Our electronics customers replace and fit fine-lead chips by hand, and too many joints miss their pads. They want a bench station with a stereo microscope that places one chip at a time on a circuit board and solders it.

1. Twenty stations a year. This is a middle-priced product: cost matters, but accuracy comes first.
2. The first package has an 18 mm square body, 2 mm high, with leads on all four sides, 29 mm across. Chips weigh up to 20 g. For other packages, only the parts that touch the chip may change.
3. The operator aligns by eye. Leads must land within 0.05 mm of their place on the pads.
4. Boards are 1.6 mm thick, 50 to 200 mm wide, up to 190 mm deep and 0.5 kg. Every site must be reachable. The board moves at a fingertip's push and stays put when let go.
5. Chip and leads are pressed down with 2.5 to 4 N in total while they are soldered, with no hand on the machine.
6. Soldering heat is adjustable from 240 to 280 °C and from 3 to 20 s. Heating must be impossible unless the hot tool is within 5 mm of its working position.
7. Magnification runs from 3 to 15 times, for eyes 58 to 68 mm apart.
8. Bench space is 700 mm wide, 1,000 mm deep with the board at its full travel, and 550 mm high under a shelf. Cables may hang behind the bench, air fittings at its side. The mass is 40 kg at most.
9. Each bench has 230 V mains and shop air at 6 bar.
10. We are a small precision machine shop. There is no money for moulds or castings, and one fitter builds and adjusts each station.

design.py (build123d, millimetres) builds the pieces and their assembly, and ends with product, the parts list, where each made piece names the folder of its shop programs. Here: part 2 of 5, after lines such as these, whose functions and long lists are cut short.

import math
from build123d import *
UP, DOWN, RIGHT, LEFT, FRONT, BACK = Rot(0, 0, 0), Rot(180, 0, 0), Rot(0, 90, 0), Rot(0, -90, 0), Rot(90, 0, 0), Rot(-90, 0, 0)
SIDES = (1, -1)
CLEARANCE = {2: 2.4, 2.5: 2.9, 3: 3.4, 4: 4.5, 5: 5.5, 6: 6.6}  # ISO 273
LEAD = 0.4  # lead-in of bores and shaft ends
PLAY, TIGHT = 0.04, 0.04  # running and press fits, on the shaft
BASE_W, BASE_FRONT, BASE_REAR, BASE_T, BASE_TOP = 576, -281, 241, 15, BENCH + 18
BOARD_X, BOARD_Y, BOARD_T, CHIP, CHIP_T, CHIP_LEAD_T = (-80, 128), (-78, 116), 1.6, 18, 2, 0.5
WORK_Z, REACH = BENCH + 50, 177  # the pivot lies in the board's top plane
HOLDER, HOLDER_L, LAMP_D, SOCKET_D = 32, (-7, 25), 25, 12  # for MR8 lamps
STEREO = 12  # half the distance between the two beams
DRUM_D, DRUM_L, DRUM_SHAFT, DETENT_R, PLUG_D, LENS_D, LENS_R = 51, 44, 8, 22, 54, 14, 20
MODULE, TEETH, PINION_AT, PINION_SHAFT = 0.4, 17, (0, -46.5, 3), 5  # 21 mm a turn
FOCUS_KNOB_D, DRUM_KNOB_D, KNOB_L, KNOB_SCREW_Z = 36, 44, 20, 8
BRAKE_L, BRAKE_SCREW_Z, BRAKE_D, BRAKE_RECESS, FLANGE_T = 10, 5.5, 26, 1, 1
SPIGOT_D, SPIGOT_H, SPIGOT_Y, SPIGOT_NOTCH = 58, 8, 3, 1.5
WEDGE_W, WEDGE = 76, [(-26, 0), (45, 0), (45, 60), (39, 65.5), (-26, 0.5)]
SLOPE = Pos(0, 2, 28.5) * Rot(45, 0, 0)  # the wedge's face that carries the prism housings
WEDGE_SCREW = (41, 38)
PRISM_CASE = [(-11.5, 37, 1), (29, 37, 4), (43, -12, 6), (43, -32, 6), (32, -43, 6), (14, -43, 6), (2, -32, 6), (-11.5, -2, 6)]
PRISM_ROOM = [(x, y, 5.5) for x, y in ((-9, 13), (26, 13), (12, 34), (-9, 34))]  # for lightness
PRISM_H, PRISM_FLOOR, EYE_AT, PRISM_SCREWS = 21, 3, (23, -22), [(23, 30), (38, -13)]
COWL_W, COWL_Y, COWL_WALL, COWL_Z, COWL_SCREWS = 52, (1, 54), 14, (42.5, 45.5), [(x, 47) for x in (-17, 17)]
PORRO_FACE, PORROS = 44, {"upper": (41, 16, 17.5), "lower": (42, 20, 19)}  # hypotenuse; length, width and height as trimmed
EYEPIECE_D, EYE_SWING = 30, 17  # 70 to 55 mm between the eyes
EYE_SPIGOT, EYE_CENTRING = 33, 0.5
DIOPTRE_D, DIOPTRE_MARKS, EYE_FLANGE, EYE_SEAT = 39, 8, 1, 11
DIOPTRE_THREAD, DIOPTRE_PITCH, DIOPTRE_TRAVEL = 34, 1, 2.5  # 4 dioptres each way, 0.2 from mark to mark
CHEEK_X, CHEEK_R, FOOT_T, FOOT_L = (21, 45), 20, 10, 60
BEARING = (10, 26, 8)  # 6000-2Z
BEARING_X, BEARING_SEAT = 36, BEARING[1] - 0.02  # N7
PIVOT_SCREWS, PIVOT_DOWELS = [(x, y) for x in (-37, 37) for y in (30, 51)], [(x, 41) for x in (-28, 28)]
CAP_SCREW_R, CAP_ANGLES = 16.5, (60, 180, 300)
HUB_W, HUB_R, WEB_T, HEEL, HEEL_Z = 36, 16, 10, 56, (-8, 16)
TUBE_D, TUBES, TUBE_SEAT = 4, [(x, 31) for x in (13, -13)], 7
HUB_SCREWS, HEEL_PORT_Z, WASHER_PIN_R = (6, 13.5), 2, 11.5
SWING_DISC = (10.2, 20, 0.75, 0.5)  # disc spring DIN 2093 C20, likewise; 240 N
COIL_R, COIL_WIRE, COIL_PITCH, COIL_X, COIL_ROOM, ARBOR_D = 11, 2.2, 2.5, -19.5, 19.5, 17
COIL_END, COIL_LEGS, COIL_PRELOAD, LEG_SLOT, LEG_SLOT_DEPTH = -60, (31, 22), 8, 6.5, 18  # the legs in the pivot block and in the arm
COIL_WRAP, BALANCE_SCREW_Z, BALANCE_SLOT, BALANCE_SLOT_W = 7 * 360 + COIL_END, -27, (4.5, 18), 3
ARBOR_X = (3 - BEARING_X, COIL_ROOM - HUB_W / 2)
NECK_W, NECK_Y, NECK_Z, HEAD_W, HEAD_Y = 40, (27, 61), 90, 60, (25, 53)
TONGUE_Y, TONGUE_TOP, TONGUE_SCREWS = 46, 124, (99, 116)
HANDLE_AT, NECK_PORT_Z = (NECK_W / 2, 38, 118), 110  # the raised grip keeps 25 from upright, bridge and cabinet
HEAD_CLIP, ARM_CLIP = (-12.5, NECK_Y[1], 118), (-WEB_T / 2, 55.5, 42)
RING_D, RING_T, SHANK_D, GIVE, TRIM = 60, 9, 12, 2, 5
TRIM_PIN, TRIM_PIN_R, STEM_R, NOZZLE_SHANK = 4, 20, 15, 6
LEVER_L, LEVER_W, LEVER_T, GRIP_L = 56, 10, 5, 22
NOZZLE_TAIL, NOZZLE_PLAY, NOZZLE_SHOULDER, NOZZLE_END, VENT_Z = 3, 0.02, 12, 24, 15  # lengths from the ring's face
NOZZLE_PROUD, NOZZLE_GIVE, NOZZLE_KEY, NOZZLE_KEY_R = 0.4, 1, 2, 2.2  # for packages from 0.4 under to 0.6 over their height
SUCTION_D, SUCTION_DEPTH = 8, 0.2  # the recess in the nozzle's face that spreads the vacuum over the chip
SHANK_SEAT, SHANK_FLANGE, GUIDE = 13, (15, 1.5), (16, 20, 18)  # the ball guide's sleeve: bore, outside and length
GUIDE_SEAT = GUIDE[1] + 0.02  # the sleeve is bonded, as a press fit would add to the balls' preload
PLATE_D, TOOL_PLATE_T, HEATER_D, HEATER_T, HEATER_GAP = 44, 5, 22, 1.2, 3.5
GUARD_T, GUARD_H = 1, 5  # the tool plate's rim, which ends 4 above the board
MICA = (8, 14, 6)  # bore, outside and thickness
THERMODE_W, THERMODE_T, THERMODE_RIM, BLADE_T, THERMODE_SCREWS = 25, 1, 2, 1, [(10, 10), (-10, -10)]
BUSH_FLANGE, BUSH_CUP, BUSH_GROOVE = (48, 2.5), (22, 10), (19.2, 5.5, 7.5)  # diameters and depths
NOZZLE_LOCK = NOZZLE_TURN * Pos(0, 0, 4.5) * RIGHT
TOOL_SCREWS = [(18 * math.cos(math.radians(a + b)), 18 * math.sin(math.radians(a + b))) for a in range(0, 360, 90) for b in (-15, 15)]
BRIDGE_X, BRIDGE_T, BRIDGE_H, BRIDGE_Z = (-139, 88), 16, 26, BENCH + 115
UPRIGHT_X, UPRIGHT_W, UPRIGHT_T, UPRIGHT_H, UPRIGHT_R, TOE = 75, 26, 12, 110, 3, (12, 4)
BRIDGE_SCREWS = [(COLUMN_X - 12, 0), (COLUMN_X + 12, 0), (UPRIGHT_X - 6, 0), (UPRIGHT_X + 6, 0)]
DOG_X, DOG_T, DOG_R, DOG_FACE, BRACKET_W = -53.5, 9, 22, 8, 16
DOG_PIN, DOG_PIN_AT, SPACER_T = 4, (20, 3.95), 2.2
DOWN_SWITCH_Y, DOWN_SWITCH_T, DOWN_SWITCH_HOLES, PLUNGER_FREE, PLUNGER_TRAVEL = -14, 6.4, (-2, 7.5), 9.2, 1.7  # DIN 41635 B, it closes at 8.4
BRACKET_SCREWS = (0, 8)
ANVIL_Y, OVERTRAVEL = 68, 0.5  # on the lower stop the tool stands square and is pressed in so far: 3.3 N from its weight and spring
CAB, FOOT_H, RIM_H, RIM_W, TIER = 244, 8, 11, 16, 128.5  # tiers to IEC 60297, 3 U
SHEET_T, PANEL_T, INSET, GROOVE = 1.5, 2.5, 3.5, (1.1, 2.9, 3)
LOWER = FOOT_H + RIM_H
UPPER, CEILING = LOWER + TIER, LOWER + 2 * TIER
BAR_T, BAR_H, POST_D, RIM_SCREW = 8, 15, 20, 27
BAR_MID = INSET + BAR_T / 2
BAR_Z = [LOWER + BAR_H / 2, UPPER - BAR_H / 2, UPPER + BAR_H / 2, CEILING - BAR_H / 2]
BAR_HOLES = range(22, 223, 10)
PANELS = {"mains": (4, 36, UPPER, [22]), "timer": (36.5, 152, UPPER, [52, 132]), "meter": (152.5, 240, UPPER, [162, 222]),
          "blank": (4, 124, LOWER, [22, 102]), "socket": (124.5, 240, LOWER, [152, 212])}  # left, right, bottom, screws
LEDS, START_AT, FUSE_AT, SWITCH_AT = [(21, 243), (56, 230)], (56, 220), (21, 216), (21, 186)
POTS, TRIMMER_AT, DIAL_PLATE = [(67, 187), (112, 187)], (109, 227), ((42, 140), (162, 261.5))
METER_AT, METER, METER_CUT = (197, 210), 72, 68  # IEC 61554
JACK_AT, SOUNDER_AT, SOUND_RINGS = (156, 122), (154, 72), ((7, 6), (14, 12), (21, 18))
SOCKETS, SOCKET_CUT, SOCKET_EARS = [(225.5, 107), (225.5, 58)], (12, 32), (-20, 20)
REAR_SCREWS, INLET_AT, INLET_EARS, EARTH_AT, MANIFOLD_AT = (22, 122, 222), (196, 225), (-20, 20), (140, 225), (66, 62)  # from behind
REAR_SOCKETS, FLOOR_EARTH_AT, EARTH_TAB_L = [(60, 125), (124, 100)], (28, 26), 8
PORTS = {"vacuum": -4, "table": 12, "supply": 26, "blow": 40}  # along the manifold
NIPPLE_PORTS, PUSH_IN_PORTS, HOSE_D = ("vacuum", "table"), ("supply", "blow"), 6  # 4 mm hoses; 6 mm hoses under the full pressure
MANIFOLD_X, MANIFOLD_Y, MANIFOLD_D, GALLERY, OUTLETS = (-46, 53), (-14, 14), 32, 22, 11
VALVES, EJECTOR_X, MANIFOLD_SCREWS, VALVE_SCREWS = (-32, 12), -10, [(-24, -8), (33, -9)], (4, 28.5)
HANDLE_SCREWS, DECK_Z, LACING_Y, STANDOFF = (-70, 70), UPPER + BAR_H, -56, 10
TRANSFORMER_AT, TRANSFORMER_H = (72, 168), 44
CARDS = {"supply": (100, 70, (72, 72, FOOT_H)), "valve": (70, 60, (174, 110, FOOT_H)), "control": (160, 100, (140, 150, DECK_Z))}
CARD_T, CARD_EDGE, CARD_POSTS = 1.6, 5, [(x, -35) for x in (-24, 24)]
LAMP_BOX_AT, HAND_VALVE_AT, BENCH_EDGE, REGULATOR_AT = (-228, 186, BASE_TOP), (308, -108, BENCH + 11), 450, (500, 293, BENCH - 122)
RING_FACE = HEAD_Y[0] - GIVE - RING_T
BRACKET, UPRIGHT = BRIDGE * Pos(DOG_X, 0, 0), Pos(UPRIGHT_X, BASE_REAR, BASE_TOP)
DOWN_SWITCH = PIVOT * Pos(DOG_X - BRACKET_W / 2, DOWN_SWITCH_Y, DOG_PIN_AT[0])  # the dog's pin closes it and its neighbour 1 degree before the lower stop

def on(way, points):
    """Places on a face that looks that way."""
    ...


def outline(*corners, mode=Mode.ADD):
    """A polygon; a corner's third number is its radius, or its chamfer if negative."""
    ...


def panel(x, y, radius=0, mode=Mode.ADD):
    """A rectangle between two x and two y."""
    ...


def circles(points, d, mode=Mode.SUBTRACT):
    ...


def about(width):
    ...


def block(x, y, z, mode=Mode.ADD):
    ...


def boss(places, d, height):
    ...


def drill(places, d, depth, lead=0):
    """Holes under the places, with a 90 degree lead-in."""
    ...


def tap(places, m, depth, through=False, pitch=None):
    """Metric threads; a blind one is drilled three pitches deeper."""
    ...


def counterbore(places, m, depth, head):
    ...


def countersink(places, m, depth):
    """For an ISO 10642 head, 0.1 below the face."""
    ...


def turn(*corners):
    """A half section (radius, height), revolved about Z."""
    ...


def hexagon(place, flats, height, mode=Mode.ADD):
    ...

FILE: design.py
def scope_knob(d, shaft):
    with BuildPart() as p:
        turn((shaft / 2, 0, -LEAD), (d / 2, 0, -2), (d / 2, KNOB_L, -0.8), (d / 2 - 2.5, KNOB_L), (d / 2 - 2.5, KNOB_L - 1), (shaft / 2, KNOB_L - 1))
        tap(on(LEFT, [(-d / 2, 0, KNOB_SCREW_Z)]), 4, d / 2, True)
    return p.part


def make_focus_knob():
    return scope_knob(FOCUS_KNOB_D, PINION_SHAFT)


def make_brake_knob():
    """Its wave washer draws both knobs against the bushes: 0.17 N m, against 0.1 from the microscope's weight."""
    bore, r = PINION_SHAFT / 2, FOCUS_KNOB_D / 2
    with BuildPart() as p:
        turn((bore, BRAKE_RECESS, -LEAD), (BRAKE_D / 2, BRAKE_RECESS), (BRAKE_D / 2, 0), (r, 0, -0.8), (r, BRAKE_L, -2), (bore, BRAKE_L))
        tap(on(LEFT, [(-r, 0, BRAKE_SCREW_Z)]), 4, r, True)
    return p.part


def make_drum_knob():
    return scope_knob(DRUM_KNOB_D, DRUM_SHAFT)


def make_knob_disc():
    with BuildPart() as p:
        boss([UP], FOCUS_KNOB_D - 6, 1)
    return p.part


def ticks(at, radius, angles, length=3):
    """Engraved scale marks as (from, to)."""
    return [[(at[0] + r * math.cos(math.radians(a)), at[1] + r * math.sin(math.radians(a))) for r in (radius, radius + length)] for a in angles]


def engrave(marks, z):
    with BuildSketch(Plane.XY.offset(z), mode=Mode.PRIVATE) as s:
        for a, b in marks:
            with Locations(((a[0] + b[0]) / 2, (a[1] + b[1]) / 2)):
                Rectangle(math.dist(a, b), 0.3, rotation=math.degrees(math.atan2(b[1] - a[1], b[0] - a[0])))
    extrude(s.sketch, -0.3, mode=Mode.SUBTRACT)


DRUM_TICKS = ticks((0, 0), 13, range(0, 360, 60), 4)


def make_drum_dial():
    with BuildPart() as p:
        boss([UP], DRUM_KNOB_D - 6, 1)
        engrave(DRUM_TICKS, 1)
    return p.part


WEDGE_LID, DEFLECTOR_W, DEFLECTOR_REAR, DEFLECTOR_TOP = (about(64), (6, 52)), 36, 22, 25


def make_head_wedge():
    rear = WEDGE[1][0]
    with BuildPart() as p:
        with BuildSketch(Plane.YZ):
            outline(*WEDGE)
        extrude(amount=WEDGE_W / 2, both=True)
        boss(on(DOWN, [(0, SPIGOT_Y)]), SPIGOT_D - 2 * PLAY, SPIGOT_H + 1)
        chamfer(p.edges().group_by(Axis.Z)[0], LEAD)
        for front, ceiling in ((-8, 15), (2, 20), (7, DEFLECTOR_TOP)):
            with BuildSketch(Plane.XY.offset(ceiling)):
                panel(about(DEFLECTOR_W + 9), (front, DEFLECTOR_REAR), 4.5)  # ceiling, rear wall and corners seat the deflecting prism
            extrude(amount=-40, mode=Mode.SUBTRACT)
        with BuildSketch(Plane.XZ.offset(-rear)):
            panel(*WEDGE_LID, 6.5)
        extrude(amount=8, mode=Mode.SUBTRACT)
        with BuildSketch(Plane.XZ.offset(-rear)):
            panel(about(56), (10, 44), 6.5)
        extrude(amount=19, mode=Mode.SUBTRACT)
        beams = SLOPE * on(UP, [(s * STEREO, 0) for s in SIDES])
        drill(beams, 13, 11, LEAD)
        tap(SLOPE * on(UP, COWL_SCREWS), 3, 6)
        drill(on(BACK, [(0, SPIGOT_Y + SPIGOT_D / 2, -1 - SPIGOT_H / 2)]), 3.05, SPIGOT_NOTCH)  # the set screw's tip keys the head over the beams
        tap(on(RIGHT, [(WEDGE_W / 2, *WEDGE_SCREW)]) + on(LEFT, [(-WEDGE_W / 2, *WEDGE_SCREW)]), 3, 6, True)
    return p.part


def make_wedge_lid():
    with BuildPart() as p:
        with BuildSketch():
            panel(*[(a + 0.1, b - 0.1) for a, b in WEDGE_LID], 6.5)
        extrude(amount=8)
        chamfer(p.edges().group_by(Axis.Z)[-1], LEAD)
    return p.part


def handed(points, side):
    return [(side * x, *rest) for x, *rest in points]


def porro_places(side):
    """Both hypotenuses lie in the housing's seam. The upper prism takes the beam from the pivot across to the eyepiece's x,
    the lower one from there to its y; being crossed, they erect the image"""
    x, y = side * EYE_AT[0], EYE_AT[1]
    return {"upper": Pos(x / 2, 0), "lower": Pos(x, y / 2) * Rot(180, 0, 90)}


def porro_seat(place, kind, play, headroom):
    length, width, height = PORROS[kind]
    with BuildSketch(Plane(place), mode=Mode.PRIVATE) as s:
        SlotOverall(length + play, width + play)
    extrude(s.sketch, height + headroom, mode=Mode.SUBTRACT)


def prism_base(side):
    upper, lower = handed(PRISM_SCREWS, side)
    with BuildPart() as p:
        with BuildSketch():
            outline(*handed(PRISM_CASE, side))
        extrude(amount=PRISM_H)
        chamfer(p.edges().group_by(Axis.Z)[-1], 0.6)
        with BuildSketch(Plane.XY.offset(PRISM_FLOOR)):
            outline(*handed(PRISM_ROOM, side))
        extrude(amount=PRISM_H, mode=Mode.SUBTRACT)
        porro_seat(Pos(0, 0, PRISM_H) * porro_places(side)["lower"], "lower", 0.1, 0)
        drill(on(UP, [(0, 0, PRISM_H)]), 18, PRISM_H - PRISM_FLOOR)
        drill(on(UP, [(0, 0, PRISM_FLOOR)]), 14, PRISM_FLOOR)
        tap(on(UP, [(*upper, PRISM_H)]), 2.5, 6)
        counterbore(on(DOWN, [lower]), 2.5, PRISM_H, 6)
    return p.part


def prism_cover(side):
    (upper, lower), eye = handed(PRISM_SCREWS, side), on(UP, [(side * EYE_AT[0], EYE_AT[1], PRISM_H)])
    with BuildPart() as p:
        with BuildSketch():
            outline(*handed(PRISM_CASE, side))
        extrude(amount=PRISM_H)
        chamfer(p.edges().group_by(Axis.Z)[-1], 0.8)
        with BuildSketch():
            outline(*handed(PRISM_ROOM, side))
        extrude(amount=PRISM_H - PRISM_FLOOR, mode=Mode.SUBTRACT)
        porro_seat(porro_places(side)["upper"], "upper", 1, 0.5)
        drill(eye, EYE_SPIGOT + 2 * EYE_CENTRING, 4.5, LEAD)
        drill(eye, 22, PRISM_H)
        counterbore(on(UP, [(*upper, PRISM_H)]), 2.5, PRISM_H, 6)
        tap(on(DOWN, [lower]), 2.5, 6)
    return p.part


def make_right_prism_base():
    return prism_base(1)


def make_left_prism_base():
    return prism_base(-1)


def make_right_prism_cover():
    return prism_cover(1)


def make_left_prism_cover():
    return prism_cover(-1)


def make_prism_cowl():
    """It stands on the wedge and covers the gap between the prism housings."""
    (front, rear), (under, top) = COWL_Y, COWL_Z
    with BuildPart() as p:
        with BuildSketch():
            panel(about(COWL_W), COWL_Y, 3)
        extrude(amount=top)
        chamfer(p.edges().group_by(Axis.Z)[-1], 0.8)
        block(about(COWL_W), (front, rear - COWL_WALL), (0, under), Mode.SUBTRACT)
        counterbore(on(UP, [(*at, top) for at in COWL_SCREWS]), 3, top, 5.5)
    return p.part


def make_prism_pivot():
    """A hollow pin; its flange squeezes an O-ring on the housing's floor"""
    seat, journal = (13 + TIGHT) / 2, (14 - PLAY) / 2
    with BuildPart() as p:
        turn((5.25, -7), (seat, -7, -LEAD), (seat, 0), (journal, 0), (journal, 4.2), (8.8, 4.2), (8.8, 6.2), (5.25, 6.2))
    return p.part


def make_eyepiece_tube():
    """It is shifted on its flange, on a collimator, until both eyes' axes agree within 5 minutes of arc, and cemented there."""
    bore, seat = EYEPIECE_D / 2, EYE_SPIGOT / 2  # 30 H7, for 30 mm eyepieces
    r, top = DIOPTRE_THREAD / 2, EYE_SEAT - DIOPTRE_TRAVEL
    with BuildPart() as p:
        turn((bore, -3), (seat, -3, -LEAD), (seat, 0), (DIOPTRE_D / 2, 0), (DIOPTRE_D / 2, EYE_FLANGE), (r - 0.7, EYE_FLANGE), (r - 0.7, EYE_FLANGE + 1.5),
             (r, EYE_FLANGE + 1.5), (r, top, -0.7), (bore, top, -LEAD))
    return p.part


def make_dioptre_ring():
    """It lifts the eyepiece by its shoulder, while the tube goes on centring the barrel; damping grease in the thread keeps its setting."""
    bore, r, length = DIOPTRE_THREAD / 2, DIOPTRE_D / 2, EYE_SEAT - DIOPTRE_TRAVEL - EYE_FLANGE
    with BuildPart() as p:
        turn((bore, -length), (r, -length, -0.5), (r, -2.5), (r - 0.5, -2.5), (r - 0.5, 0, -LEAD), (bore, 0))
        drill([Rot(0, 0, 360 * k / DIOPTRE_MARKS) * Pos(r, 0, -4.7) * RIGHT for k in range(DIOPTRE_MARKS)], 1.2, 0.4)
    return p.part


# Pivot and arm

def make_pivot_block():
    (inner, outer), floor = CHEEK_X, BASE_TOP - WORK_Z
    with BuildPart() as p:
        with BuildSketch(Plane.YZ):
            outline((-CHEEK_R, floor), (FOOT_L, floor), (FOOT_L, floor + FOOT_T), (CHEEK_R, floor + FOOT_T), (CHEEK_R, 0), (-CHEEK_R, 0))
            Circle(CHEEK_R)
        extrude(amount=outer, both=True)
        block((-inner, inner), about(2 * CHEEK_R), (floor + FOOT_T, CHEEK_R), Mode.SUBTRACT)
        seats = [Pos(outer, 0, 0) * RIGHT, Pos(-outer, 0, 0) * LEFT]
        drill(seats, BEARING_SEAT, outer - BEARING_X, LEAD)
        drill(seats, BEARING[1] - 4, outer - BEARING_X + 1)
        drill(seats, BEARING[0] + 1, outer - inner)
        drill(seats[1:], ARBOR_D + 1, outer - inner)
        with BuildSketch(Plane.XY.offset(floor)):
            with Locations((COIL_X, sum(BALANCE_SLOT) / 2)):
                SlotOverall(BALANCE_SLOT[1] - BALANCE_SLOT[0], BALANCE_SLOT_W, rotation=90)  # for the balance spring's leg
        extrude(amount=FOOT_T, mode=Mode.SUBTRACT)
        adjuster = on(BACK, [(COIL_X, FOOT_L, BALANCE_SCREW_Z)])
        drill(adjuster, 6, 28)
        tap(adjuster, 5, FOOT_L - BALANCE_SLOT[0] - 1.5)
        counterbore(on(UP, [(*at, floor + FOOT_T) for at in PIVOT_SCREWS]), 6, FOOT_T, 3)
        drill(on(DOWN, [(*at, floor) for at in PIVOT_DOWELS]), 5.02, FOOT_T, LEAD)
        tap([seats[0] * Rot(0, 0, a) * Pos(CAP_SCREW_R, 0) for a in CAP_ANGLES], 2.5, 7)
    return p.part


def make_pivot_cap():
    with BuildPart() as p:
        turn((11, -0.9), (BEARING[1] / 2 - 0.05, -0.9), (BEARING[1] / 2 - 0.05, 0), (CHEEK_R, 0), (CHEEK_R, 3, -0.5), (13, 3), (13, 10, -1), (0, 10), (0, 8.5), (11, 8.5))
        drill([Rot(0, 0, a) * Pos(CAP_SCREW_R, 0, 3) for a in CAP_ANGLES], CLEARANCE[2.5], 3)
    return p.part


SHAFT_END, SHAFT_THREAD, SHAFT_RELIEF = 52.5, 7, 1.2


def make_pivot_shaft():
    """Its thick middle is the balance spring's arbor, and the shoulder that backs the arm's hub. The nut on the right bearing draws shaft and hub
    toward the right cheek, half a turn from touching, which squeezes the disc spring; a lighter one at the other end preloads the left bearing"""
    r, tail, thread = BEARING[0] / 2, DOG_X - DOG_T / 2, SHAFT_END - SHAFT_THREAD
    arbor, (start, shoulder) = ARBOR_D / 2, ARBOR_X
    with BuildPart() as p:
        turn((0, tail), (r, tail, -0.6), (r, start, 0.5), (arbor, start, -LEAD), (arbor, shoulder, -1), (r, shoulder, 0.5),
             (r, thread - SHAFT_RELIEF), (r - 0.6, thread - SHAFT_RELIEF), (r - 0.6, thread), (r, thread), (r, SHAFT_END, -0.6), (0, SHAFT_END))
        for flat in ((tail, tail + DOG_T - 1), (HUB_SCREWS[0] - 3, HUB_SCREWS[1] + 4)):
            block((-r, r), (-r, 0.7 - r), flat, Mode.SUBTRACT)
        tap(on(DOWN, [(0, 0, tail)]), 4, 8)
    return p.part


def ring(bore, d, length, start=0.0):
    with BuildPart() as p:
        turn((bore / 2, start), (d / 2, start), (d / 2, start + length), (bore / 2, start + length))
    return p.part


def wave_washer(bore, d, height, strip):
    """Three waves, at the fitted height."""
    rims = [Edge.make_spline([Vector(r, 0, (height - strip) / 2 * (1 + math.cos(math.radians(3 * a)))).rotate(Axis.Z, a) for a in range(0, 360, 15)], periodic=True)
            for r in (bore / 2, d / 2)]
    with BuildPart() as p:
        extrude(Face.make_surface_from_curves(*rims), strip, dir=(0, 0, 1))
    return p.part


def make_bearing_spacer():
    bore = BEARING[0] / 2 + 0.1
    with BuildPart() as p:
        turn((bore, 0), (7, 0), (7, 0.8), (10, 0.8), (10, SPACER_T), (bore, SPACER_T))
    return p.part


def disc_spring(bore, d, height, strip):
    with BuildPart() as p:
        turn((bore / 2, 0), (d / 2, height - strip), (d / 2, height), (bore / 2, strip))
    return p.part


def make_friction_washer():
    """Pinned to the arm, greased and sprung against the cheek: 0.46 N m"""
    bore, thickness = BEARING[0] / 2 + 0.1, CHEEK_X[0] - HUB_W / 2 - SWING_DISC[2]
    with BuildPart() as p:
        turn((bore, 0.3), (10, 0.3), (10, 0), (15, 0), (15, thickness), (bore, thickness))
        drill(on(DOWN, [(0, WASHER_PIN_R)]), 2.02, thickness)
    return p.part


def make_balance_spring():
    """Right-handed, with two tangent legs, it winds down from 19.8 to 19 on its arbor at 8.5 N mm a degree; the screw behind its fixed leg trims it by 0.08 N m each way.
    It seats the arm on the upper stop, and leaves the lowered arm 0.25 N m of its 1.02:
    too little to fall against the friction washer, but the two keep 0.71 N m against the 0.58 of the placing force, hand off"""
    with BuildPart() as p:
        with BuildLine() as wire:
            coil = Helix(COIL_PITCH, COIL_WRAP / 360 * COIL_PITCH, COIL_R)
            for end, leg in ((0, -COIL_LEGS[0]), (1, COIL_LEGS[1])):
                Line(coil @ end, coil @ end + Vector(0, leg).rotate(Axis.Z, end * COIL_WRAP))
        path = wire.wire()
        with BuildSketch(Plane(path @ 0, z_dir=path % 0)):
            Circle(COIL_WIRE / 2)
        sweep(path=path)
    return p.part


def make_stop_dog():
    with BuildPart() as p:
        with BuildSketch(Plane.YZ):
            outline((-11, -9, 6), (9, -9, 6), (14, -4, 6.5), (DOG_R + 3, -4, 2), (DOG_R + 3, DOG_FACE), (-11, DOG_FACE, 6))
        extrude(amount=DOG_T / 2, both=True)
        drill(on(RIGHT, [(DOG_T / 2, 0, 0)]), BEARING[0] + 0.02, DOG_T, 0.6)
        tap(on(FRONT, [(0, -11, 0)]), 5, 11, True)
        drill(on(LEFT, [(-DOG_T / 2, *DOG_PIN_AT)]), DOG_PIN + 0.03, DOG_T, LEAD)
    return p.part


def make_arm():
    low, high = HEEL_Z
    with BuildPart() as p:
        with BuildSketch(Plane.YZ):
            Circle(HUB_R)
            outline((0, -HUB_R), (8, -HUB_R, 6), (22, low, 9), (HEEL, low), (HEEL, high), (0, high))
        extrude(amount=HUB_W / 2, both=True)
        with BuildSketch(Plane.YZ):
            outline((8, 0), (8, high), (14, high, 3.2), (14, 82, 6), (22, NECK_Z - 0.5), (TONGUE_Y, NECK_Z - 0.5), (TONGUE_Y, TONGUE_TOP), (NECK_Y[1], TONGUE_TOP),
                    (NECK_Y[1], NECK_Z, 12), (ANVIL_Y - 2, 80, 6), (ANVIL_Y - 2, 58, 6), (HEEL, high), (HEEL, 0))
            panel((23, 37), (24, 80), 4.5, Mode.SUBTRACT)
            outline((44, 24, 3.2), (58, 62, 6), (58, 80, 4.5), (44, 80, 4.5), mode=Mode.SUBTRACT)
        extrude(amount=WEB_T / 2, both=True)
        drill(on(LEFT, [(-HUB_W / 2, 0, 0)]), 26, COIL_ROOM, LEAD)
        drill(on(LEFT, [(COIL_ROOM - HUB_W / 2, 0, 0)]), BEARING[0] + 0.02, HUB_W, 0.7)
        with BuildSketch(Plane.YZ.offset(-HUB_W / 2)):
            with Locations(Rot(0, 0, COIL_END) * Pos(COIL_R + (COIL_WIRE - LEG_SLOT) / 2, COIL_LEGS[1] / 2)):
                SlotCenterToCenter(COIL_LEGS[1], LEG_SLOT, rotation=90)  # the balance spring's leg bears on its lower wall
        extrude(amount=LEG_SLOT_DEPTH, mode=Mode.SUBTRACT)
        drill(on(RIGHT, [(HUB_W / 2, WASHER_PIN_R, 0)]), 2, 5.3)
        tap(on(FRONT, [(x, -HUB_R, 0) for x in HUB_SCREWS]), 5, HUB_R, True)
        drill(on(UP, [(*at, high) for at in TUBES]), TUBE_D + 0.1, TUBE_SEAT)
        drill(on(DOWN, [(*TUBES[0], low)]), 3.3, high - low)  # vacuum way, plugged
        tap(on(DOWN, [(*TUBES[0], low)]), 4, 6, True)
        port = on(BACK, [(TUBES[0][0], HEEL, HEEL_PORT_Z)])
        drill(port, 2.5, HEEL - TUBES[0][1])
        tap(port, 5, 6)
        counterbore(on(BACK, [(0, NECK_Y[1], z) for z in TONGUE_SCREWS]), 4, NECK_Y[1] - TONGUE_Y, 5)
        drill(on(BACK, [(0, ANVIL_Y - 2, BRIDGE_Z - WORK_Z)]), 6, 4, LEAD)
        tap(on(LEFT, [ARM_CLIP]), 3, WEB_T, True)
    return p.part


def make_stay_tube():
    return ring(TUBE_D - 1, TUBE_D, NECK_Z - HEEL_Z[1] + 2 * TUBE_SEAT - 0.5)


def make_head():
    """Its origin lies under the neck; holes are placed from the pivot's axis."""
    pivot, axis, neck, half = Pos(0, 0, -NECK_Z), REACH - NECK_Z, NECK_W / 2, HEAD_W / 2
    crown = [(half, axis - 31, 3), (half, axis + 33, 20), (-half, axis + 33, 20)]
    front, rear = (Pos(0, y, axis) * way for y, way in zip(HEAD_Y, (FRONT, BACK)))
    with BuildPart() as p:
        with BuildSketch(Plane.XZ.offset(-HEAD_Y[0])):
            outline((-neck, 0), (neck, 0), (neck, axis - 31, 6.5), *crown, (-half, axis - 31, 3), (-neck, axis - 31, 6.5))
        extrude(amount=HEAD_Y[0] - HEAD_Y[1])
        block(about(NECK_W), (HEAD_Y[1], NECK_Y[1]), (0, 48))
        block(about(2 * HEAD_W), (HEAD_Y[0], NECK_Y[0]), (0, axis - 31), Mode.SUBTRACT)
        with BuildSketch(Plane.XZ.offset(-TONGUE_Y)):
            panel(about(WEB_T + 0.1), (0, 50))
        extrude(amount=TONGUE_Y - NECK_Y[1], mode=Mode.SUBTRACT)
        with BuildSketch(Plane.XZ.offset(-31)):
            panel(about(32), (37, axis - 14), 6.5)
        extrude(amount=31 - NECK_Y[1], mode=Mode.SUBTRACT)
        drill([front], BUSH_FLANGE[0] + 1, BUSH_FLANGE[1])
        drill([front * Pos(0, 0, -BUSH_FLANGE[1])], BUSH_CUP[0], BUSH_CUP[1] - BUSH_FLANGE[1], LEAD)
        drill([rear], GUIDE_SEAT, GUIDE[2], LEAD)
        drill([front * Pos(0, TRIM_PIN_R)], round(TRIM_PIN + 2 * TRIM_PIN_R * math.radians(TRIM), 1), 12)
        drill([rear * Pos(-STEM_R - 1, 0)], 8, HEAD_Y[1] - HEAD_Y[0])
        drill(on(DOWN, TUBES), TUBE_D + 0.1, TUBE_SEAT, LEAD)
        drill(on(DOWN, TUBES[:1]), 2.5, NECK_PORT_Z - NECK_Z + 2)
        port = pivot * on(BACK, [(TUBES[0][0], NECK_Y[1], NECK_PORT_Z)])
        drill(port, 2.8, NECK_Y[1] - TUBES[0][1] + 1)
        tap(port, 5, 6)
        tap(pivot * on(BACK, [(0, TONGUE_Y, z) for z in TONGUE_SCREWS]), 4, 12)
        tap(pivot * on(BACK, [HEAD_CLIP]), 3, 7)
        tap(pivot * on(RIGHT, [HANDLE_AT]), 6, 11)
    return p.part


def make_arm_handle():
    with BuildPart() as p:
        turn((0, -9), (3, -9, -0.7), (3, -2), (2.3, -2), (2.3, 0), (5.5, 0), (5.5, 34, 2), (12.5, 37, 1), (12.5, 54, -3), (4, 54, -LEAD), (4, 52), (0, 52))
    return p.part


def make_head_bush():
    """It holds the tool's angle through the trim pin, by a greased O-ring with about 0.05 N m, and seats the tool's spring; it clears the shank"""
    (flange, seat), (root, start, end) = BUSH_FLANGE, BUSH_GROOVE
    bore, cup, length, floor = SHANK_D / 2 + 0.5, BUSH_CUP[0] / 2 - 0.1, BUSH_CUP[1] - 0.3, SPRINGS["tool"][4] - GIVE
    with BuildPart() as p:
        turn((8.6, 0), (flange / 2, 0), (flange / 2, seat), (cup, seat), (cup, start), (root / 2, start), (root / 2, end), (cup, end), (cup, length, -LEAD),
             (bore, length), (bore, floor, -LEAD), (8.6, floor))
        drill(on(DOWN, [(0, -TRIM_PIN_R)]), TRIM_PIN + 0.03, seat)
        drill(on(DOWN, [(-STEM_R, 0)]), 5, seat)
    return p.part


COLLAR_T = 7
SHANK_END = HEAD_Y[1] + COLLAR_T - RING_FACE
NOZZLE_FACE = CHIP_T - OVERTRAVEL - NOZZLE_PROUD - RING_FACE


def make_tool_shank(stock=0.0):
    """Hardened and ground to 12 h3, it turns and slides on the guide's balls with 0.005 of preload, so without play.
    The nozzle slides in its 6 H7 and 3 H7 bores; the spring's room between them is vented"""
    (flange, step), seat, journal = SHANK_FLANGE, (SHANK_SEAT + TIGHT) / 2 + stock, SHANK_D / 2 + stock
    relief, bore, tail, floor = SHANK_D / 2 - 0.3, NOZZLE_SHANK / 2, NOZZLE_TAIL / 2, NOZZLE_SHOULDER + SPRINGS["nozzle"][4]
    with BuildPart() as p:
        turn((bore, 0, -0.6), (flange / 2, 0), (flange / 2, step), (seat, step), (seat, RING_T, -0.3), (relief, RING_T), (relief, RING_T + 1), (journal, RING_T + 1),
             (journal, SHANK_END, -LEAD), (2.1, SHANK_END), (2.1, NOZZLE_END + 2), (tail, NOZZLE_END + 2), (tail, floor), (bore, floor))
        tap(on(UP, [(0, 0, SHANK_END)]), 5, 6, True)
        drill([NOZZLE_LOCK * Pos(0, 0, flange / 2)], CLEARANCE[3], flange / 2)
        drill(on(RIGHT, [(journal, 0, VENT_Z)]), 1.5, journal)
    return p.part


def make_tool_ring():
    bore, recess, step = SHANK_SEAT / 2, SHANK_FLANGE[0] / 2 + 0.5, SHANK_FLANGE[1]
    with BuildPart() as p:
        turn((recess, 0), (RING_D / 2, 0, -2), (RING_D / 2, RING_T, -0.5), (bore, RING_T), (bore, step, -LEAD), (recess, step))
        tap(on(DOWN, TOOL_SCREWS), 2, 6)
        drill(on(DOWN, [(-STEM_R, 0)]), 4.5, RING_T)
        drill(on(UP, [(0, -TRIM_PIN_R, RING_T)]), TRIM_PIN, RING_T, LEAD)
        drill([NOZZLE_LOCK * Pos(0, 0, RING_D / 2)], CLEARANCE[3], 16)
        tap([NOZZLE_LOCK * Pos(0, 0, RING_D / 2)], 3, RING_D / 2, True)
    return p.part


def make_ring_collar():
    """Its lever trims the chip's angle from behind the head, far from the heater"""
    with BuildPart() as p:
        with BuildSketch(Plane.XY.offset(COLLAR_T)):
            outline((11, -11, 10), (11, 11, 10), (-6, 11, 8), (-24, LEVER_W / 2, 8), (-LEVER_L, LEVER_W / 2, 1), (-LEVER_L, -LEVER_W / 2, 1), (-24, -LEVER_W / 2, 8), (-6, -11, 8))
        extrude(amount=-COLLAR_T)
        block((-LEVER_L, -11), about(22), (0, COLLAR_T - LEVER_T), Mode.SUBTRACT)
        drill([DOWN], SHANK_D + 0.02, COLLAR_T, LEAD)
        drill(on(DOWN, [(-STEM_R, 0)]), 6, COLLAR_T)
        tap(on(FRONT, [(0, -11, COLLAR_T / 2)]), 3, 11, True)
    return p.part


THERMODE_SEAT = 2.5  # the spring washers lie on the plate's cool side


def make_tool_plate():
    """Two sprung screws clamp thermode, heater and mica washer against it. Its rim keeps fingers from the rear of the thermode's sides; the blades stand bare, 4 past it"""
    r, end = PLATE_D / 2, -TOOL_PLATE_T - GUARD_H
    bore, recess, floor = NOZZLE_SHANK / 2 + 0.5, MICA[1] / 2 + 0.1, MICA[2] - HEATER_GAP - TOOL_PLATE_T
    with BuildPart() as p:
        turn((recess, -TOOL_PLATE_T), (r - GUARD_T, -TOOL_PLATE_T), (r - GUARD_T, end), (r, end, -0.4), (r, 0), (bore, 0), (bore, floor), (recess, floor))
        drill(on(UP, TOOL_SCREWS + THERMODE_SCREWS), CLEARANCE[2], TOOL_PLATE_T)
        drill(on(UP, THERMODE_SCREWS), 5.3, THERMODE_SEAT)
        drill(on(UP, [(-STEM_R, 0)]), 4.5, TOOL_PLATE_T)
    return p.part


def make_thermode():
    """The heater lies in its back. Four blades land on the leads, over the pads, and solder them; it stays clear of package and nozzle.
    With the heater it holds 5 J/K: 25 s from cold to 250 C, and 8 s back to 150 C in the hand valve's air. Thermode and nozzle are made for each package."""
    tips = CHIP_LEAD_T - OVERTRAVEL - (RING_FACE - TOOL_PLATE_T - HEATER_GAP - HEATER_T)
    with BuildPart() as p:
        with BuildSketch(Plane.XY.offset(-THERMODE_T)):
            RectangleRounded(THERMODE_W, THERMODE_W, 2)
        extrude(amount=THERMODE_T + THERMODE_RIM)
        with BuildSketch():
            Circle(HEATER_D / 2 + 0.1)
            for turned in (0, 90):
                Rectangle(THERMODE_W, 15, rotation=turned)
        extrude(amount=THERMODE_RIM, mode=Mode.SUBTRACT)
        with BuildSketch(Plane.XY.offset(tips)):
            with PolarLocations((THERMODE_W - BLADE_T) / 2, 4):
                Rectangle(BLADE_T, CHIP)
        extrude(amount=-THERMODE_T - tips)
        drill([UP], NOZZLE_SHANK + 2, THERMODE_T)
        tap(on(UP, [(*at, THERMODE_RIM) for at in THERMODE_SCREWS]), 2, THERMODE_T + THERMODE_RIM, True)
    return p.part


def make_nozzle(stock=0.0):
    """It sets the chip down with 1 N and then gives way, so that the blades press the leads with the other 2.3 N and follow the melting solder.
    Only the close-fitting tail sees the vacuum, which pulls 0.6 N against the spring's 0.9. A dog point in the slot keys it and ends its travel"""
    body, tail, floor = (NOZZLE_SHANK - NOZZLE_PLAY) / 2 + stock, (NOZZLE_TAIL - PLAY) / 2, NOZZLE_FACE + SUCTION_DEPTH
    with BuildPart() as p:
        turn((SUCTION_D / 2, NOZZLE_FACE), (7.5, NOZZLE_FACE, -0.3), (7.5, NOZZLE_FACE + 1), (body, NOZZLE_FACE + 1), (body, NOZZLE_SHOULDER, -0.3 - stock), (tail, NOZZLE_SHOULDER),
             (tail, NOZZLE_END, -0.3), (0.8, NOZZLE_END), (0.8, RING_T), (1, RING_T), (1, floor), (SUCTION_D / 2, floor))
        with BuildSketch(Plane.YZ.offset(NOZZLE_KEY_R - 0.2)):
            with Locations((0, NOZZLE_LOCK.position.Z - NOZZLE_GIVE / 2)):
                SlotOverall(NOZZLE_KEY + NOZZLE_GIVE, NOZZLE_KEY + PLAY, rotation=90)
        extrude(amount=body, mode=Mode.SUBTRACT)
    return p.part


def make_bridge():
    with BuildPart() as p:
        block(BRIDGE_X, (0, BRIDGE_T), about(BRIDGE_H))
        block(about(60), (0, 9), about(BRIDGE_H), Mode.SUBTRACT)
        counterbore(on(BACK, [(x, BRIDGE_T, z) for x, z in BRIDGE_SCREWS]), 4, BRIDGE_T, 6)
        counterbore(on(BACK, [(DOG_X, BRIDGE_T, z) for z in BRACKET_SCREWS]), 3, BRIDGE_T, 4)
        tap(on(BACK, [(0, BRIDGE_T, 0)]), 5, BRIDGE_T, True)
    return p.part


def make_upright():
    half = UPRIGHT_W / 2
    with BuildPart() as p:
        block(about(UPRIGHT_W - 2 * UPRIGHT_R), (-UPRIGHT_T - TOE[0], 0), (0, TOE[1]))
        with BuildSketch():
            outline((-half, 0), (-half, -UPRIGHT_T, UPRIGHT_R), (half, -UPRIGHT_T, UPRIGHT_R), (half, 0))
        extrude(amount=UPRIGHT_H)
        tap(on(DOWN, [(0, -UPRIGHT_T / 2)]), 4, 10)
        drill(on(DOWN, [(6, -UPRIGHT_T - TOE[0] / 2)]), CLEARANCE[4], TOE[1])
        tap(on(BACK, [(x - UPRIGHT_X, 0, BRIDGE_Z - BASE_TOP) for x, _ in BRIDGE_SCREWS[2:]]), 4, 7.5)
    return p.part


NOSE_Y = (-85, -75)

def make_stop_bracket():
    front, rear = NOSE_Y
    with BuildPart() as p:
        with BuildSketch(Plane.YZ):
            outline((0, -4), (0, 19), (-42, 19, 2), (-42, -27, 3.2), (front, -27, 2), (front, -50, 3), (rear, -50, 3), (rear, -37, 3.2), (-32, -37, 3), (-32, -4, 3.2))
        extrude(amount=BRACKET_W / 2, both=True)
        tap(on(BACK, [(0, 0, z) for z in BRACKET_SCREWS]), 3, 9)
        tap(on(FRONT, [(0, front, WORK_Z + DOG_R - BRIDGE_Z)]), 5, rear - front + 2, True)
        tap(BRACKET.inverse() * DOWN_SWITCH * on(LEFT, [(0, 0, z) for z in DOWN_SWITCH_HOLES]), 2, 4.5)
    return p.part


# Wire, outside diameter, coils, free and fitted length
SPRINGS = {"tool": (1, 16.5, 3, 11.4, 10), "cell": (0.7, 6, 3, 9.5, 7), "detent": (0.35, 2.8, 10, 14.5, 11), "finger": (0.7, 7.6, 4, 14, 10),
           "nozzle": (0.4, 5.2, 6, 9.2, 7)}


def coil_spring(kind):
    wire, outside, _, _, fitted = SPRINGS[kind]
    return ring(outside - 2 * wire, outside, fitted)


def make_tool_spring():
    return coil_spring("tool")


def make_nozzle_spring():
    return coil_spring("nozzle")


def make_cell_spring():
    return coil_spring("cell")


def make_detent_spring():
    return coil_spring("detent")


def make_finger_spring():
    return coil_spring("finger")


# Cabinet

RIM_HOLES, FLOOR_SCREW, LID = about(CAB - 2 * RIM_SCREW), 10.5, CAB - 2 * INSET - 0.6
RIM_SECTION = [(0, 0), (INSET, 0), (INSET, SHEET_T), (RIM_W, SHEET_T), (RIM_W, RIM_H), (GROOVE[1], RIM_H),
               (GROOVE[1], RIM_H - GROOVE[2]), (GROOVE[0], RIM_H - GROOVE[2]), (GROOVE[0], RIM_H), (0, RIM_H)]


def make_rim():
    """Milled from bar and mitred, with a rebate for floor or lid and a groove for the side cover."""
    with BuildPart() as p:
        with BuildSketch(Plane.YZ):
            outline(*RIM_SECTION)
        extrude(amount=CAB / 2, both=True)
        with BuildSketch():
            outline((-CAB / 2, 0), (CAB / 2, 0), (0, CAB / 2))
        extrude(amount=RIM_H, mode=Mode.INTERSECT)
        counterbore(on(DOWN, [(x, BAR_MID, SHEET_T) for x in RIM_HOLES]), 3, RIM_H, 3.5)
        tap(on(DOWN, [(0, FLOOR_SCREW, SHEET_T)]), 3, RIM_H, True)
    return p.part


def make_tapped_strip():
    with BuildPart() as p:
        Box(CAB - 6, BAR_T, BAR_H)
        tap(on(FRONT, [(x - CAB / 2, -BAR_T / 2, 0) for x in BAR_HOLES]), 3, BAR_T, True)
        countersink(on(FRONT, [(x, -BAR_T / 2, 0) for x in about(CAB - 2 * BAR_MID)]), 3, BAR_T)
        tap(on(UP, [(x, 0, BAR_H / 2) for x in RIM_HOLES]), 3, BAR_H, True)
    return p.part


def make_post():
    y = RIM_SCREW - INSET - BAR_T
    with BuildPart() as p:
        block(about(BAR_T), (0, POST_D), (0, 2 * TIER))
        tap(on(FRONT, [(0, 0, z - LOWER) for z in BAR_Z]), 3, 9)
        tap(on(UP, [(0, y, 2 * TIER)]) + on(DOWN, [(0, y)]), 3, 8)
    return p.part


def card_holes(card, placed=False):
    """A card's four holes, from its middle or from the cabinet's."""
    w, d, (x0, y0, _) = CARDS[card]
    x0, y0 = (x0 - CAB / 2, y0 - CAB / 2) if placed else (0, 0)
    return [(x0 + x, y0 + y) for x in about(w - 2 * CARD_EDGE) for y in about(d - 2 * CARD_EDGE)]


def make_floor():
    with BuildPart() as p:
        with BuildSketch():
            RectangleRounded(LID, LID, 1)
            with PolarLocations(CAB / 2 - FLOOR_SCREW, 4):
                Circle(CLEARANCE[3] / 2, mode=Mode.SUBTRACT)
            circles(card_holes("supply", True) + card_holes("valve", True), 4.2)
            circles([tuple(v - CAB / 2 for v in TRANSFORMER_AT)], CLEARANCE[5])
            circles([tuple(v - CAB / 2 for v in FLOOR_EARTH_AT)], CLEARANCE[4])
            with Locations((50, 52)), GridLocations(8, 0, 9, 1):
                SlotOverall(40, 3, rotation=90, mode=Mode.SUBTRACT)
        extrude(amount=SHEET_T)
    return p.part


def make_deck():
    with BuildPart() as p:
        with BuildSketch():
            RectangleRounded(CAB - 28, CAB - 8, 2)
            circles([(x, y) for x in RIM_HOLES for y in about(CAB - 2 * BAR_MID)], CLEARANCE[3])
            circles(card_holes("control", True), 4.2)
            for window in ((-102, LACING_Y), (LACING_Y + 8, -30)):
                panel((-98, 98), window, 8, Mode.SUBTRACT)  # cable ways on both sides of a lacing bar
            panel((-98, -66), (-20, 100), 8, Mode.SUBTRACT)
            panel((10, 98), (84, 106), 8, Mode.SUBTRACT)
        extrude(amount=SHEET_T)
    return p.part


def make_lid():
    with BuildPart() as p:
        with BuildSketch():
            RectangleRounded(LID, LID, 1)
            circles([(x, 0) for x in HANDLE_SCREWS], CLEARANCE[4])
        extrude(amount=SHEET_T)
    return p.part


def make_handle_bar():
    """It is screwed under both side rims and takes the handle's screws"""
    with BuildPart() as p:
        block(about(CAB - 2 * RIM_W - 2), about(20), (0, RIM_H - SHEET_T))
        block(about(CAB - 12), about(20), (-4, 0))
        tap(on(DOWN, [(x, 0, -4) for x in HANDLE_SCREWS]), 4, 4 + RIM_H, True)
        drill(on(UP, [(x, 0) for x in about(CAB - 2 * FLOOR_SCREW)]), CLEARANCE[3], 4)
    return p.part


def make_side_cover():
    with BuildPart() as p:
        with BuildSketch():
            RectangleRounded(CAB - 3, 2 * (TIER + GROOVE[2]) - 0.4, 1)
        extrude(amount=SHEET_T)
    return p.part


def panel_screws(name):
    _, _, bottom, screws = PANELS[name]
    return [(x, bottom + z) for x in screws for z in (BAR_H / 2, TIER - BAR_H / 2)]


def panel_corner(name):
    return Pos(PANELS[name][0], PANELS[name][2])


def panel_blank(name):
    left, right, bottom, _ = PANELS[name]
    panel((left, right), (bottom + 0.3, bottom + TIER - 0.3), 0.5)
    circles(panel_screws(name), CLEARANCE[3])


def panel_plane(name):
    """Sketches on it take their sizes from the cabinet's corner; the panel's own corner is its origin."""
    return Plane(panel_corner(name).inverse())


def make_mains_panel():
    with BuildPart() as p:
        with BuildSketch(panel_plane("mains")):
            panel_blank("mains")
            circles(LEDS[:1], 3.1)
            circles([FUSE_AT, SWITCH_AT], 10.2)
        extrude(amount=-PANEL_T)
    return p.part


def make_timer_panel():
    with BuildPart() as p:
        with BuildSketch(panel_plane("timer")):
            panel_blank("timer")
            circles(LEDS[1:], 3.1)
            circles(POTS, 10.2)
            circles([TRIMMER_AT], 7.1)
            circles([START_AT], 5.1)
        extrude(amount=-PANEL_T)
    return p.part


DIAL_TICKS = [mark for at, r in ((TRIMMER_AT, 13), (POTS[0], 12), (POTS[1], 12)) for mark in ticks((at[0] - PANELS["timer"][0], at[1] - UPPER), r, range(-30, 211, 30))]


def make_dial_plate():
    with BuildPart() as p:
        with BuildSketch(panel_plane("timer")):
            panel(*DIAL_PLATE, 1)
            circles(LEDS[1:], 4)
            circles(POTS, 10.2)
            circles([TRIMMER_AT], 7.5)
            circles([START_AT], 5.1)
        extrude(amount=SHEET_T)
        engrave(DIAL_TICKS, SHEET_T)
    return p.part


def make_meter_panel():
    with BuildPart() as p:
        with BuildSketch(panel_plane("meter")):
            panel_blank("meter")
            with Locations(METER_AT):
                Rectangle(METER_CUT, METER_CUT, mode=Mode.SUBTRACT)
        extrude(amount=-PANEL_T)
    return p.part


def make_blank_panel():
    with BuildPart() as p:
        with BuildSketch(panel_plane("blank")):
            panel_blank("blank")
        extrude(amount=-PANEL_T)
    return p.part


def make_socket_panel():
    with BuildPart() as p:
        with BuildSketch(panel_plane("socket")):
            panel_blank("socket")
            circles([JACK_AT], 10.2)
            with Locations(*SOCKETS):
                Rectangle(*SOCKET_CUT, mode=Mode.SUBTRACT)
            for radius, count in ((0, 1), *SOUND_RINGS):
                with Locations(SOUNDER_AT), PolarLocations(radius, count):
                    Circle(1.5, mode=Mode.SUBTRACT)
        extrude(amount=-PANEL_T)
        tap(panel_corner("socket").inverse() * on(UP, [(x, z + ear) for x, z in SOCKETS for ear in SOCKET_EARS]), 2.5, PANEL_T, True)
    return p.part


REAR_HOLES = [(x, z) for x in REAR_SCREWS for z in (BAR_Z[0], BAR_Z[2], BAR_Z[3])]


def make_rear_panel():
    """Seen from behind"""
    x0, z0 = MANIFOLD_AT
    with BuildPart() as p:
        with BuildSketch():
            panel((4, CAB - 4), (LOWER + 0.3, CEILING - 0.3), 0.5)
            circles(REAR_HOLES, CLEARANCE[3])
            circles([EARTH_AT] + [(x0 - x, z0 + z) for x, z in MANIFOLD_SCREWS], CLEARANCE[4])
            circles([(x0 - x, z0) for x in PORTS.values()], 10.6)
            circles(REAR_SOCKETS, 10.2)
            circles([(INLET_AT[0] + ear, INLET_AT[1]) for ear in INLET_EARS], CLEARANCE[3])
            with Locations(INLET_AT):
                RectangleRounded(28, 20, 2, mode=Mode.SUBTRACT)  # IEC 60320 C14
            with Locations((66, 230)), GridLocations(8, 0, 9, 1):
                SlotOverall(40, 3, rotation=90, mode=Mode.SUBTRACT)
        extrude(amount=-PANEL_T)
    return p.part


def make_manifold():
    """One gallery feeds both valves and the hand nozzle; the vacuum valve feeds the ejector"""
    (left, right), top = MANIFOLD_X, MANIFOLD_Y[1]
    ejector_in = 2 * EJECTOR_X - PORTS["vacuum"]
    with BuildPart() as p:
        block(MANIFOLD_X, MANIFOLD_Y, (0, MANIFOLD_D))
        ends = on(LEFT, [(left, 0, GALLERY)]) + on(RIGHT, [(right, 0, GALLERY)])
        drill(ends, 4.8, right - left)
        tap(ends, 6, 8)
        drill(on(LEFT, [(left, 0, OUTLETS)]), 3.3, ejector_in - left + 2)
        tap(on(LEFT, [(left, 0, OUTLETS)]), 4, 6, True)
        for name, x in PORTS.items():
            drill(on(DOWN, [(x, 0)]), 2.8, (GALLERY if name in ("supply", "blow") else OUTLETS + 2))
            tap(on(DOWN, [(x, 0)]), 5, 6)
        drill(on(BACK, [(x, top, z) for x in VALVES for z in (GALLERY, OUTLETS)] + [(x, top, OUTLETS) for x in (ejector_in, PORTS["vacuum"])]), 2, top)
        tap(on(BACK, [(x, top, z) for x in (*VALVES, EJECTOR_X) for z in VALVE_SCREWS]), 3, 7)
        tap(on(DOWN, MANIFOLD_SCREWS), 4, 9)
    return p.part


def card(name):
    with BuildPart() as p:
        with BuildSketch():
            Rectangle(*CARDS[name][:2])
            circles(card_holes(name), 3.2)
        extrude(amount=CARD_T)
    return p.part


def make_supply_board():
    return card("supply")


def make_valve_board():
    return card("valve")


def make_control_board():
    return card("control")


# Air fittings

SPOUT_D, SPOUT_WALL, SPOUT = 8, 1, (21, 18, 45, 32)  # straight, radius, angle, straight


def make_spout():
    first, radius, angle, last = SPOUT
    with BuildPart() as p:
        with BuildLine():
            lead = Line((0, 0), (0, -first))
            arc = JernArc(lead @ 1, lead % 1, radius, angle)
            Line(arc @ 1, arc @ 1 + (arc % 1) * last)
        with BuildSketch(Plane.XZ):
            Circle(SPOUT_D / 2)
            Circle(SPOUT_D / 2 - SPOUT_WALL, mode=Mode.SUBTRACT)
        sweep()
    return p.part


REGULATOR_BACK, REGULATOR_SCREWS, BENCH_BRACKET_T, BRACKET_WEB_X = 22, (-11, 11), 2.5, -22


def make_bench_bracket():
    """One flange turns the gauge to the operator; the foot is screwed to the bench's leg, behind and below the ports"""
    t, back, web = BENCH_BRACKET_T, REGULATOR_BACK, BRACKET_WEB_X
    heel, mitre = web + (REGULATOR_AT[0] - BENCH_EDGE - t) * math.sqrt(2), t * math.tan(math.pi / 8)
    foot = Pos(web, heel) * Rot(0, 0, 45)
    with BuildPart() as p:
        with BuildSketch(Plane.XY.offset(-56)):
            near, far = [tuple((foot * Pos(36, y)).position)[:2] for y in (0, t)]
            outline((20, back), (20, back + t), (web, back + t, t), (web, heel, t), near, far, (web - t, heel + mitre, 2 * t), (web - t, back, 2 * t))
        extrude(amount=70)
        block((web - t, 20), (back, back + 3 * t), (-56, -14), Mode.SUBTRACT)
        block((web - t, 20), (heel - 1.5 * t, heel + 40), (-16, 14), Mode.SUBTRACT)
        drill(on(FRONT, [(x, back, 0) for x in REGULATOR_SCREWS]), CLEARANCE[4], t)
        drill(foot * on(FRONT, [(26, 0, z) for z in (-24, -48)]), CLEARANCE[4], t)
    return p.part


# Standard parts

CAP_HEAD = {2.5: 4.5, 3: 5.5, 4: 7, 5: 8.5, 6: 10}
PAN_HEAD = {2: (4, 1.6), 2.5: (5, 2.1), 3: (5.6, 2.4)}
FLATS = {3: 5.5, 4: 7, 5: 8, 10: 16}


def standard(name):
    """A screw, pin or washer by its standard and size."""
    kind, size = name.split()
    d, length = [float(v) for v in (size.lstrip("M") + "x0").split("x")[:2]]
    r, shank = d / 2, [(0, -length), (d / 2, -length, -0.12 * d)]
    with BuildPart() as p:
        if kind == "ISO4762":
            turn(*shank, (r, 0), (CAP_HEAD[d] / 2, 0), (CAP_HEAD[d] / 2, d, -0.1 * d), (0, d))
        elif kind == "ISO7380":
            turn(*shank, (r, 0), (0.95 * d, 0), (0.95 * d, 0.15 * d), (0.5 * d, 0.55 * d), (0, 0.55 * d))
        elif kind == "ISO7045":
            turn(*shank, (r, 0), (PAN_HEAD[d][0] / 2, 0), (PAN_HEAD[d][0] / 2, PAN_HEAD[d][1], 0.4 * d), (0, PAN_HEAD[d][1]))
        elif kind == "ISO10642":
            turn(*shank, (r, -0.62 * d), (1.12 * d, 0), (0, 0))
        elif kind == "ISO4026":
            turn(*shank, (r, 0), (0, 0))
        elif kind == "ISO2338":
            turn((0, 0), (r, 0, -0.1 * d), (r, length, -0.1 * d), (0, length))
        elif kind in ("ISO4032", "ISO4035"):
            hexagon(UP, FLATS[d], d * (0.8 if kind == "ISO4032" else 0.5))
            drill([DOWN], d, d)
        elif kind == "DIN137":
            turn((0.53 * d, 0), (max(d, 2.5), 0), (max(d, 2.5), 0.5), (0.53 * d, 0.5))
        elif kind == "STANDOFF":
            turn((r, 0), (2.1, 0), (2.1, length), (r, length))
        elif kind == "FOOT":
            turn((0, -length), (0.42 * d, -length), (r, 0), (0, 0))
        elif kind == "ORING":
            Torus(r + length / 2, length / 2)
        elif kind == "BALL":
            Sphere(r)
        elif kind == "LED":
            turn((0, 0), (1.9, 0), (1.9, 1), (r, 1), (r, 5.2, 1.4), (0, 5.2))
            block((-r, r), about(0.5), (-4, 0))
        if kind in ("ISO4762", "ISO7380", "ISO10642", "ISO4026"):
            hexagon(Pos(0, 0, p.part.bounding_box().max.Z), 0.55 * d, -0.35 * d, Mode.SUBTRACT)
    return p.part


def make_bearing_inner():
    return ring(BEARING[0], 15.1, BEARING[2])


def make_bearing_outer():
    return ring(15.3, BEARING[1], BEARING[2])


# Bought units

def slab(x, y, z, radius=0):
    with BuildPart() as p:
        with BuildSketch(Plane.XY.offset(z[0])):
            panel(x, y, radius)
        extrude(amount=z[1] - z[0])
    return p.part


def lens(d, edge, bulge):
    with BuildPart() as p:
        with BuildSketch(Plane.XZ):
            with BuildLine():
                Polyline((0, edge + bulge), (0, 0), (d / 2, 0), (d / 2, edge))
                TangentArc((0, edge + bulge), (d / 2, edge), tangent=(1, 0))
            make_face()
        revolve(axis=Axis.Z)
    return p.part


def make_chip_leads():
    with BuildPart() as p:
        block(about(CHIP), about(CHIP), (0, CHIP_LEAD_T))
        for turned in (0, 90):
            with BuildSketch(Plane(Rot(0, 0, turned))):
                with GridLocations(1.6, 0, 11, 1):
                    Rectangle(1.1, CHIP + 11)
            extrude(amount=CHIP_LEAD_T)
    return p.part


def make_deflecting_prism():
    """A beam is turned back by the long face, then out through it, up the pivot's bore, by the mirrored rear face."""
    with BuildPart() as p:
        with BuildSketch(Plane.YZ):
            outline((-6, 5), (17, 5), (DEFLECTOR_REAR, 17), (DEFLECTOR_REAR, DEFLECTOR_TOP), (14, DEFLECTOR_TOP))
        extrude(amount=DEFLECTOR_W / 2, both=True)
    return p.part


def porro_prism(kind):
    """A right-angle prism with round ends, standing on its hypotenuse."""
    length, width, height = PORROS[kind]
    with BuildPart() as p:
        with BuildSketch():
            SlotOverall(length, width)
        extrude(amount=height)
        with BuildSketch(Plane.XZ):
            outline((-PORRO_FACE / 2, 0), (PORRO_FACE / 2, 0), (0, PORRO_FACE / 2))
        extrude(amount=width, both=True, mode=Mode.INTERSECT)
    return p.part


def make_eyepiece():
    """Its field stop lies 10 under the shoulder, in the tube lens's focus."""
    barrel = (EYEPIECE_D - 0.05) / 2
    with BuildPart() as p:
        turn((11, -13), (barrel, -13, -LEAD), (barrel, 0), (18.5, 0), (18.5, 18, -0.6), (15, 18), (15, 26), (9, 26), (9, 20), (8, 20), (8, 18), (11, 14))
    return p.part


def make_eye_cup():
    with BuildPart() as p:
        turn((14.6, 0), (18, 0), (18, 11, 8), (23.5, 21, 0.6), (21.5, 21.5), (14.6, 10, 6))
    return p.part


def make_lamp():
    with BuildPart() as p:
        turn((0, -10), (SOCKET_D / 2, -10), (SOCKET_D / 2, 8), (11, 13, 6), (LAMP_D / 2, 22), (LAMP_D / 2, 24), (0, 24))
    return p.part


def make_heater():
    """A ring behind the thermode; its leads leave through a stem."""
    with BuildPart() as p:
        with BuildSketch():
            Circle(HEATER_D / 2)
            with Locations((-STEM_R / 2, 0)):
                SlotCenterToCenter(STEM_R, 6)
            Circle(MICA[0] / 2, mode=Mode.SUBTRACT)
        extrude(amount=-HEATER_T)
        boss(on(UP, [(-STEM_R, 0)]), 4, HEATER_GAP + TOOL_PLATE_T + SHANK_END)
    return p.part


BARB_L = 11


def make_barb():
    """M5 hose nipple."""
    with BuildPart() as p:
        turn((1, -4), (2.5, -4, -0.5), (2.5, 0), (1.6, 0), (1.6, 7), (2, 7), (1.4, BARB_L), (1, BARB_L))
        hexagon(UP, 7, 4)
        drill(on(UP, [(0, 0, 4)]), 2, 4)
    return p.part


PUSH_IN_L = 18


def make_push_in():
    """M5 push-in fitting, with a hexagon inside."""
    bore = HOSE_D / 2
    with BuildPart() as p:
        turn((1.25, -4), (2.5, -4, -0.5), (2.5, 0), (5, 0), (5, 15, -0.5), (3.8, 15), (3.8, 16.5), (5, 16.5), (5, PUSH_IN_L), (bore, PUSH_IN_L), (bore, 3), (1.25, 3))
    return p.part


def make_elbow():
    """M5 elbow with a hose nipple toward +y."""
    with BuildPart() as p:
        turn((0, -3.5), (2.5, -3.5, -0.5), (2.5, 0), (4, 0), (4, 10, -0.6), (0, 10))
        boss(on(BACK, [(0, 0, 6)]), 3.4, 12)
        drill(on(DOWN, [(0, 0, -3.5)]), 2, 10.5)
        drill(on(BACK, [(0, 12, 6)]), 1.8, 12)
    return p.part
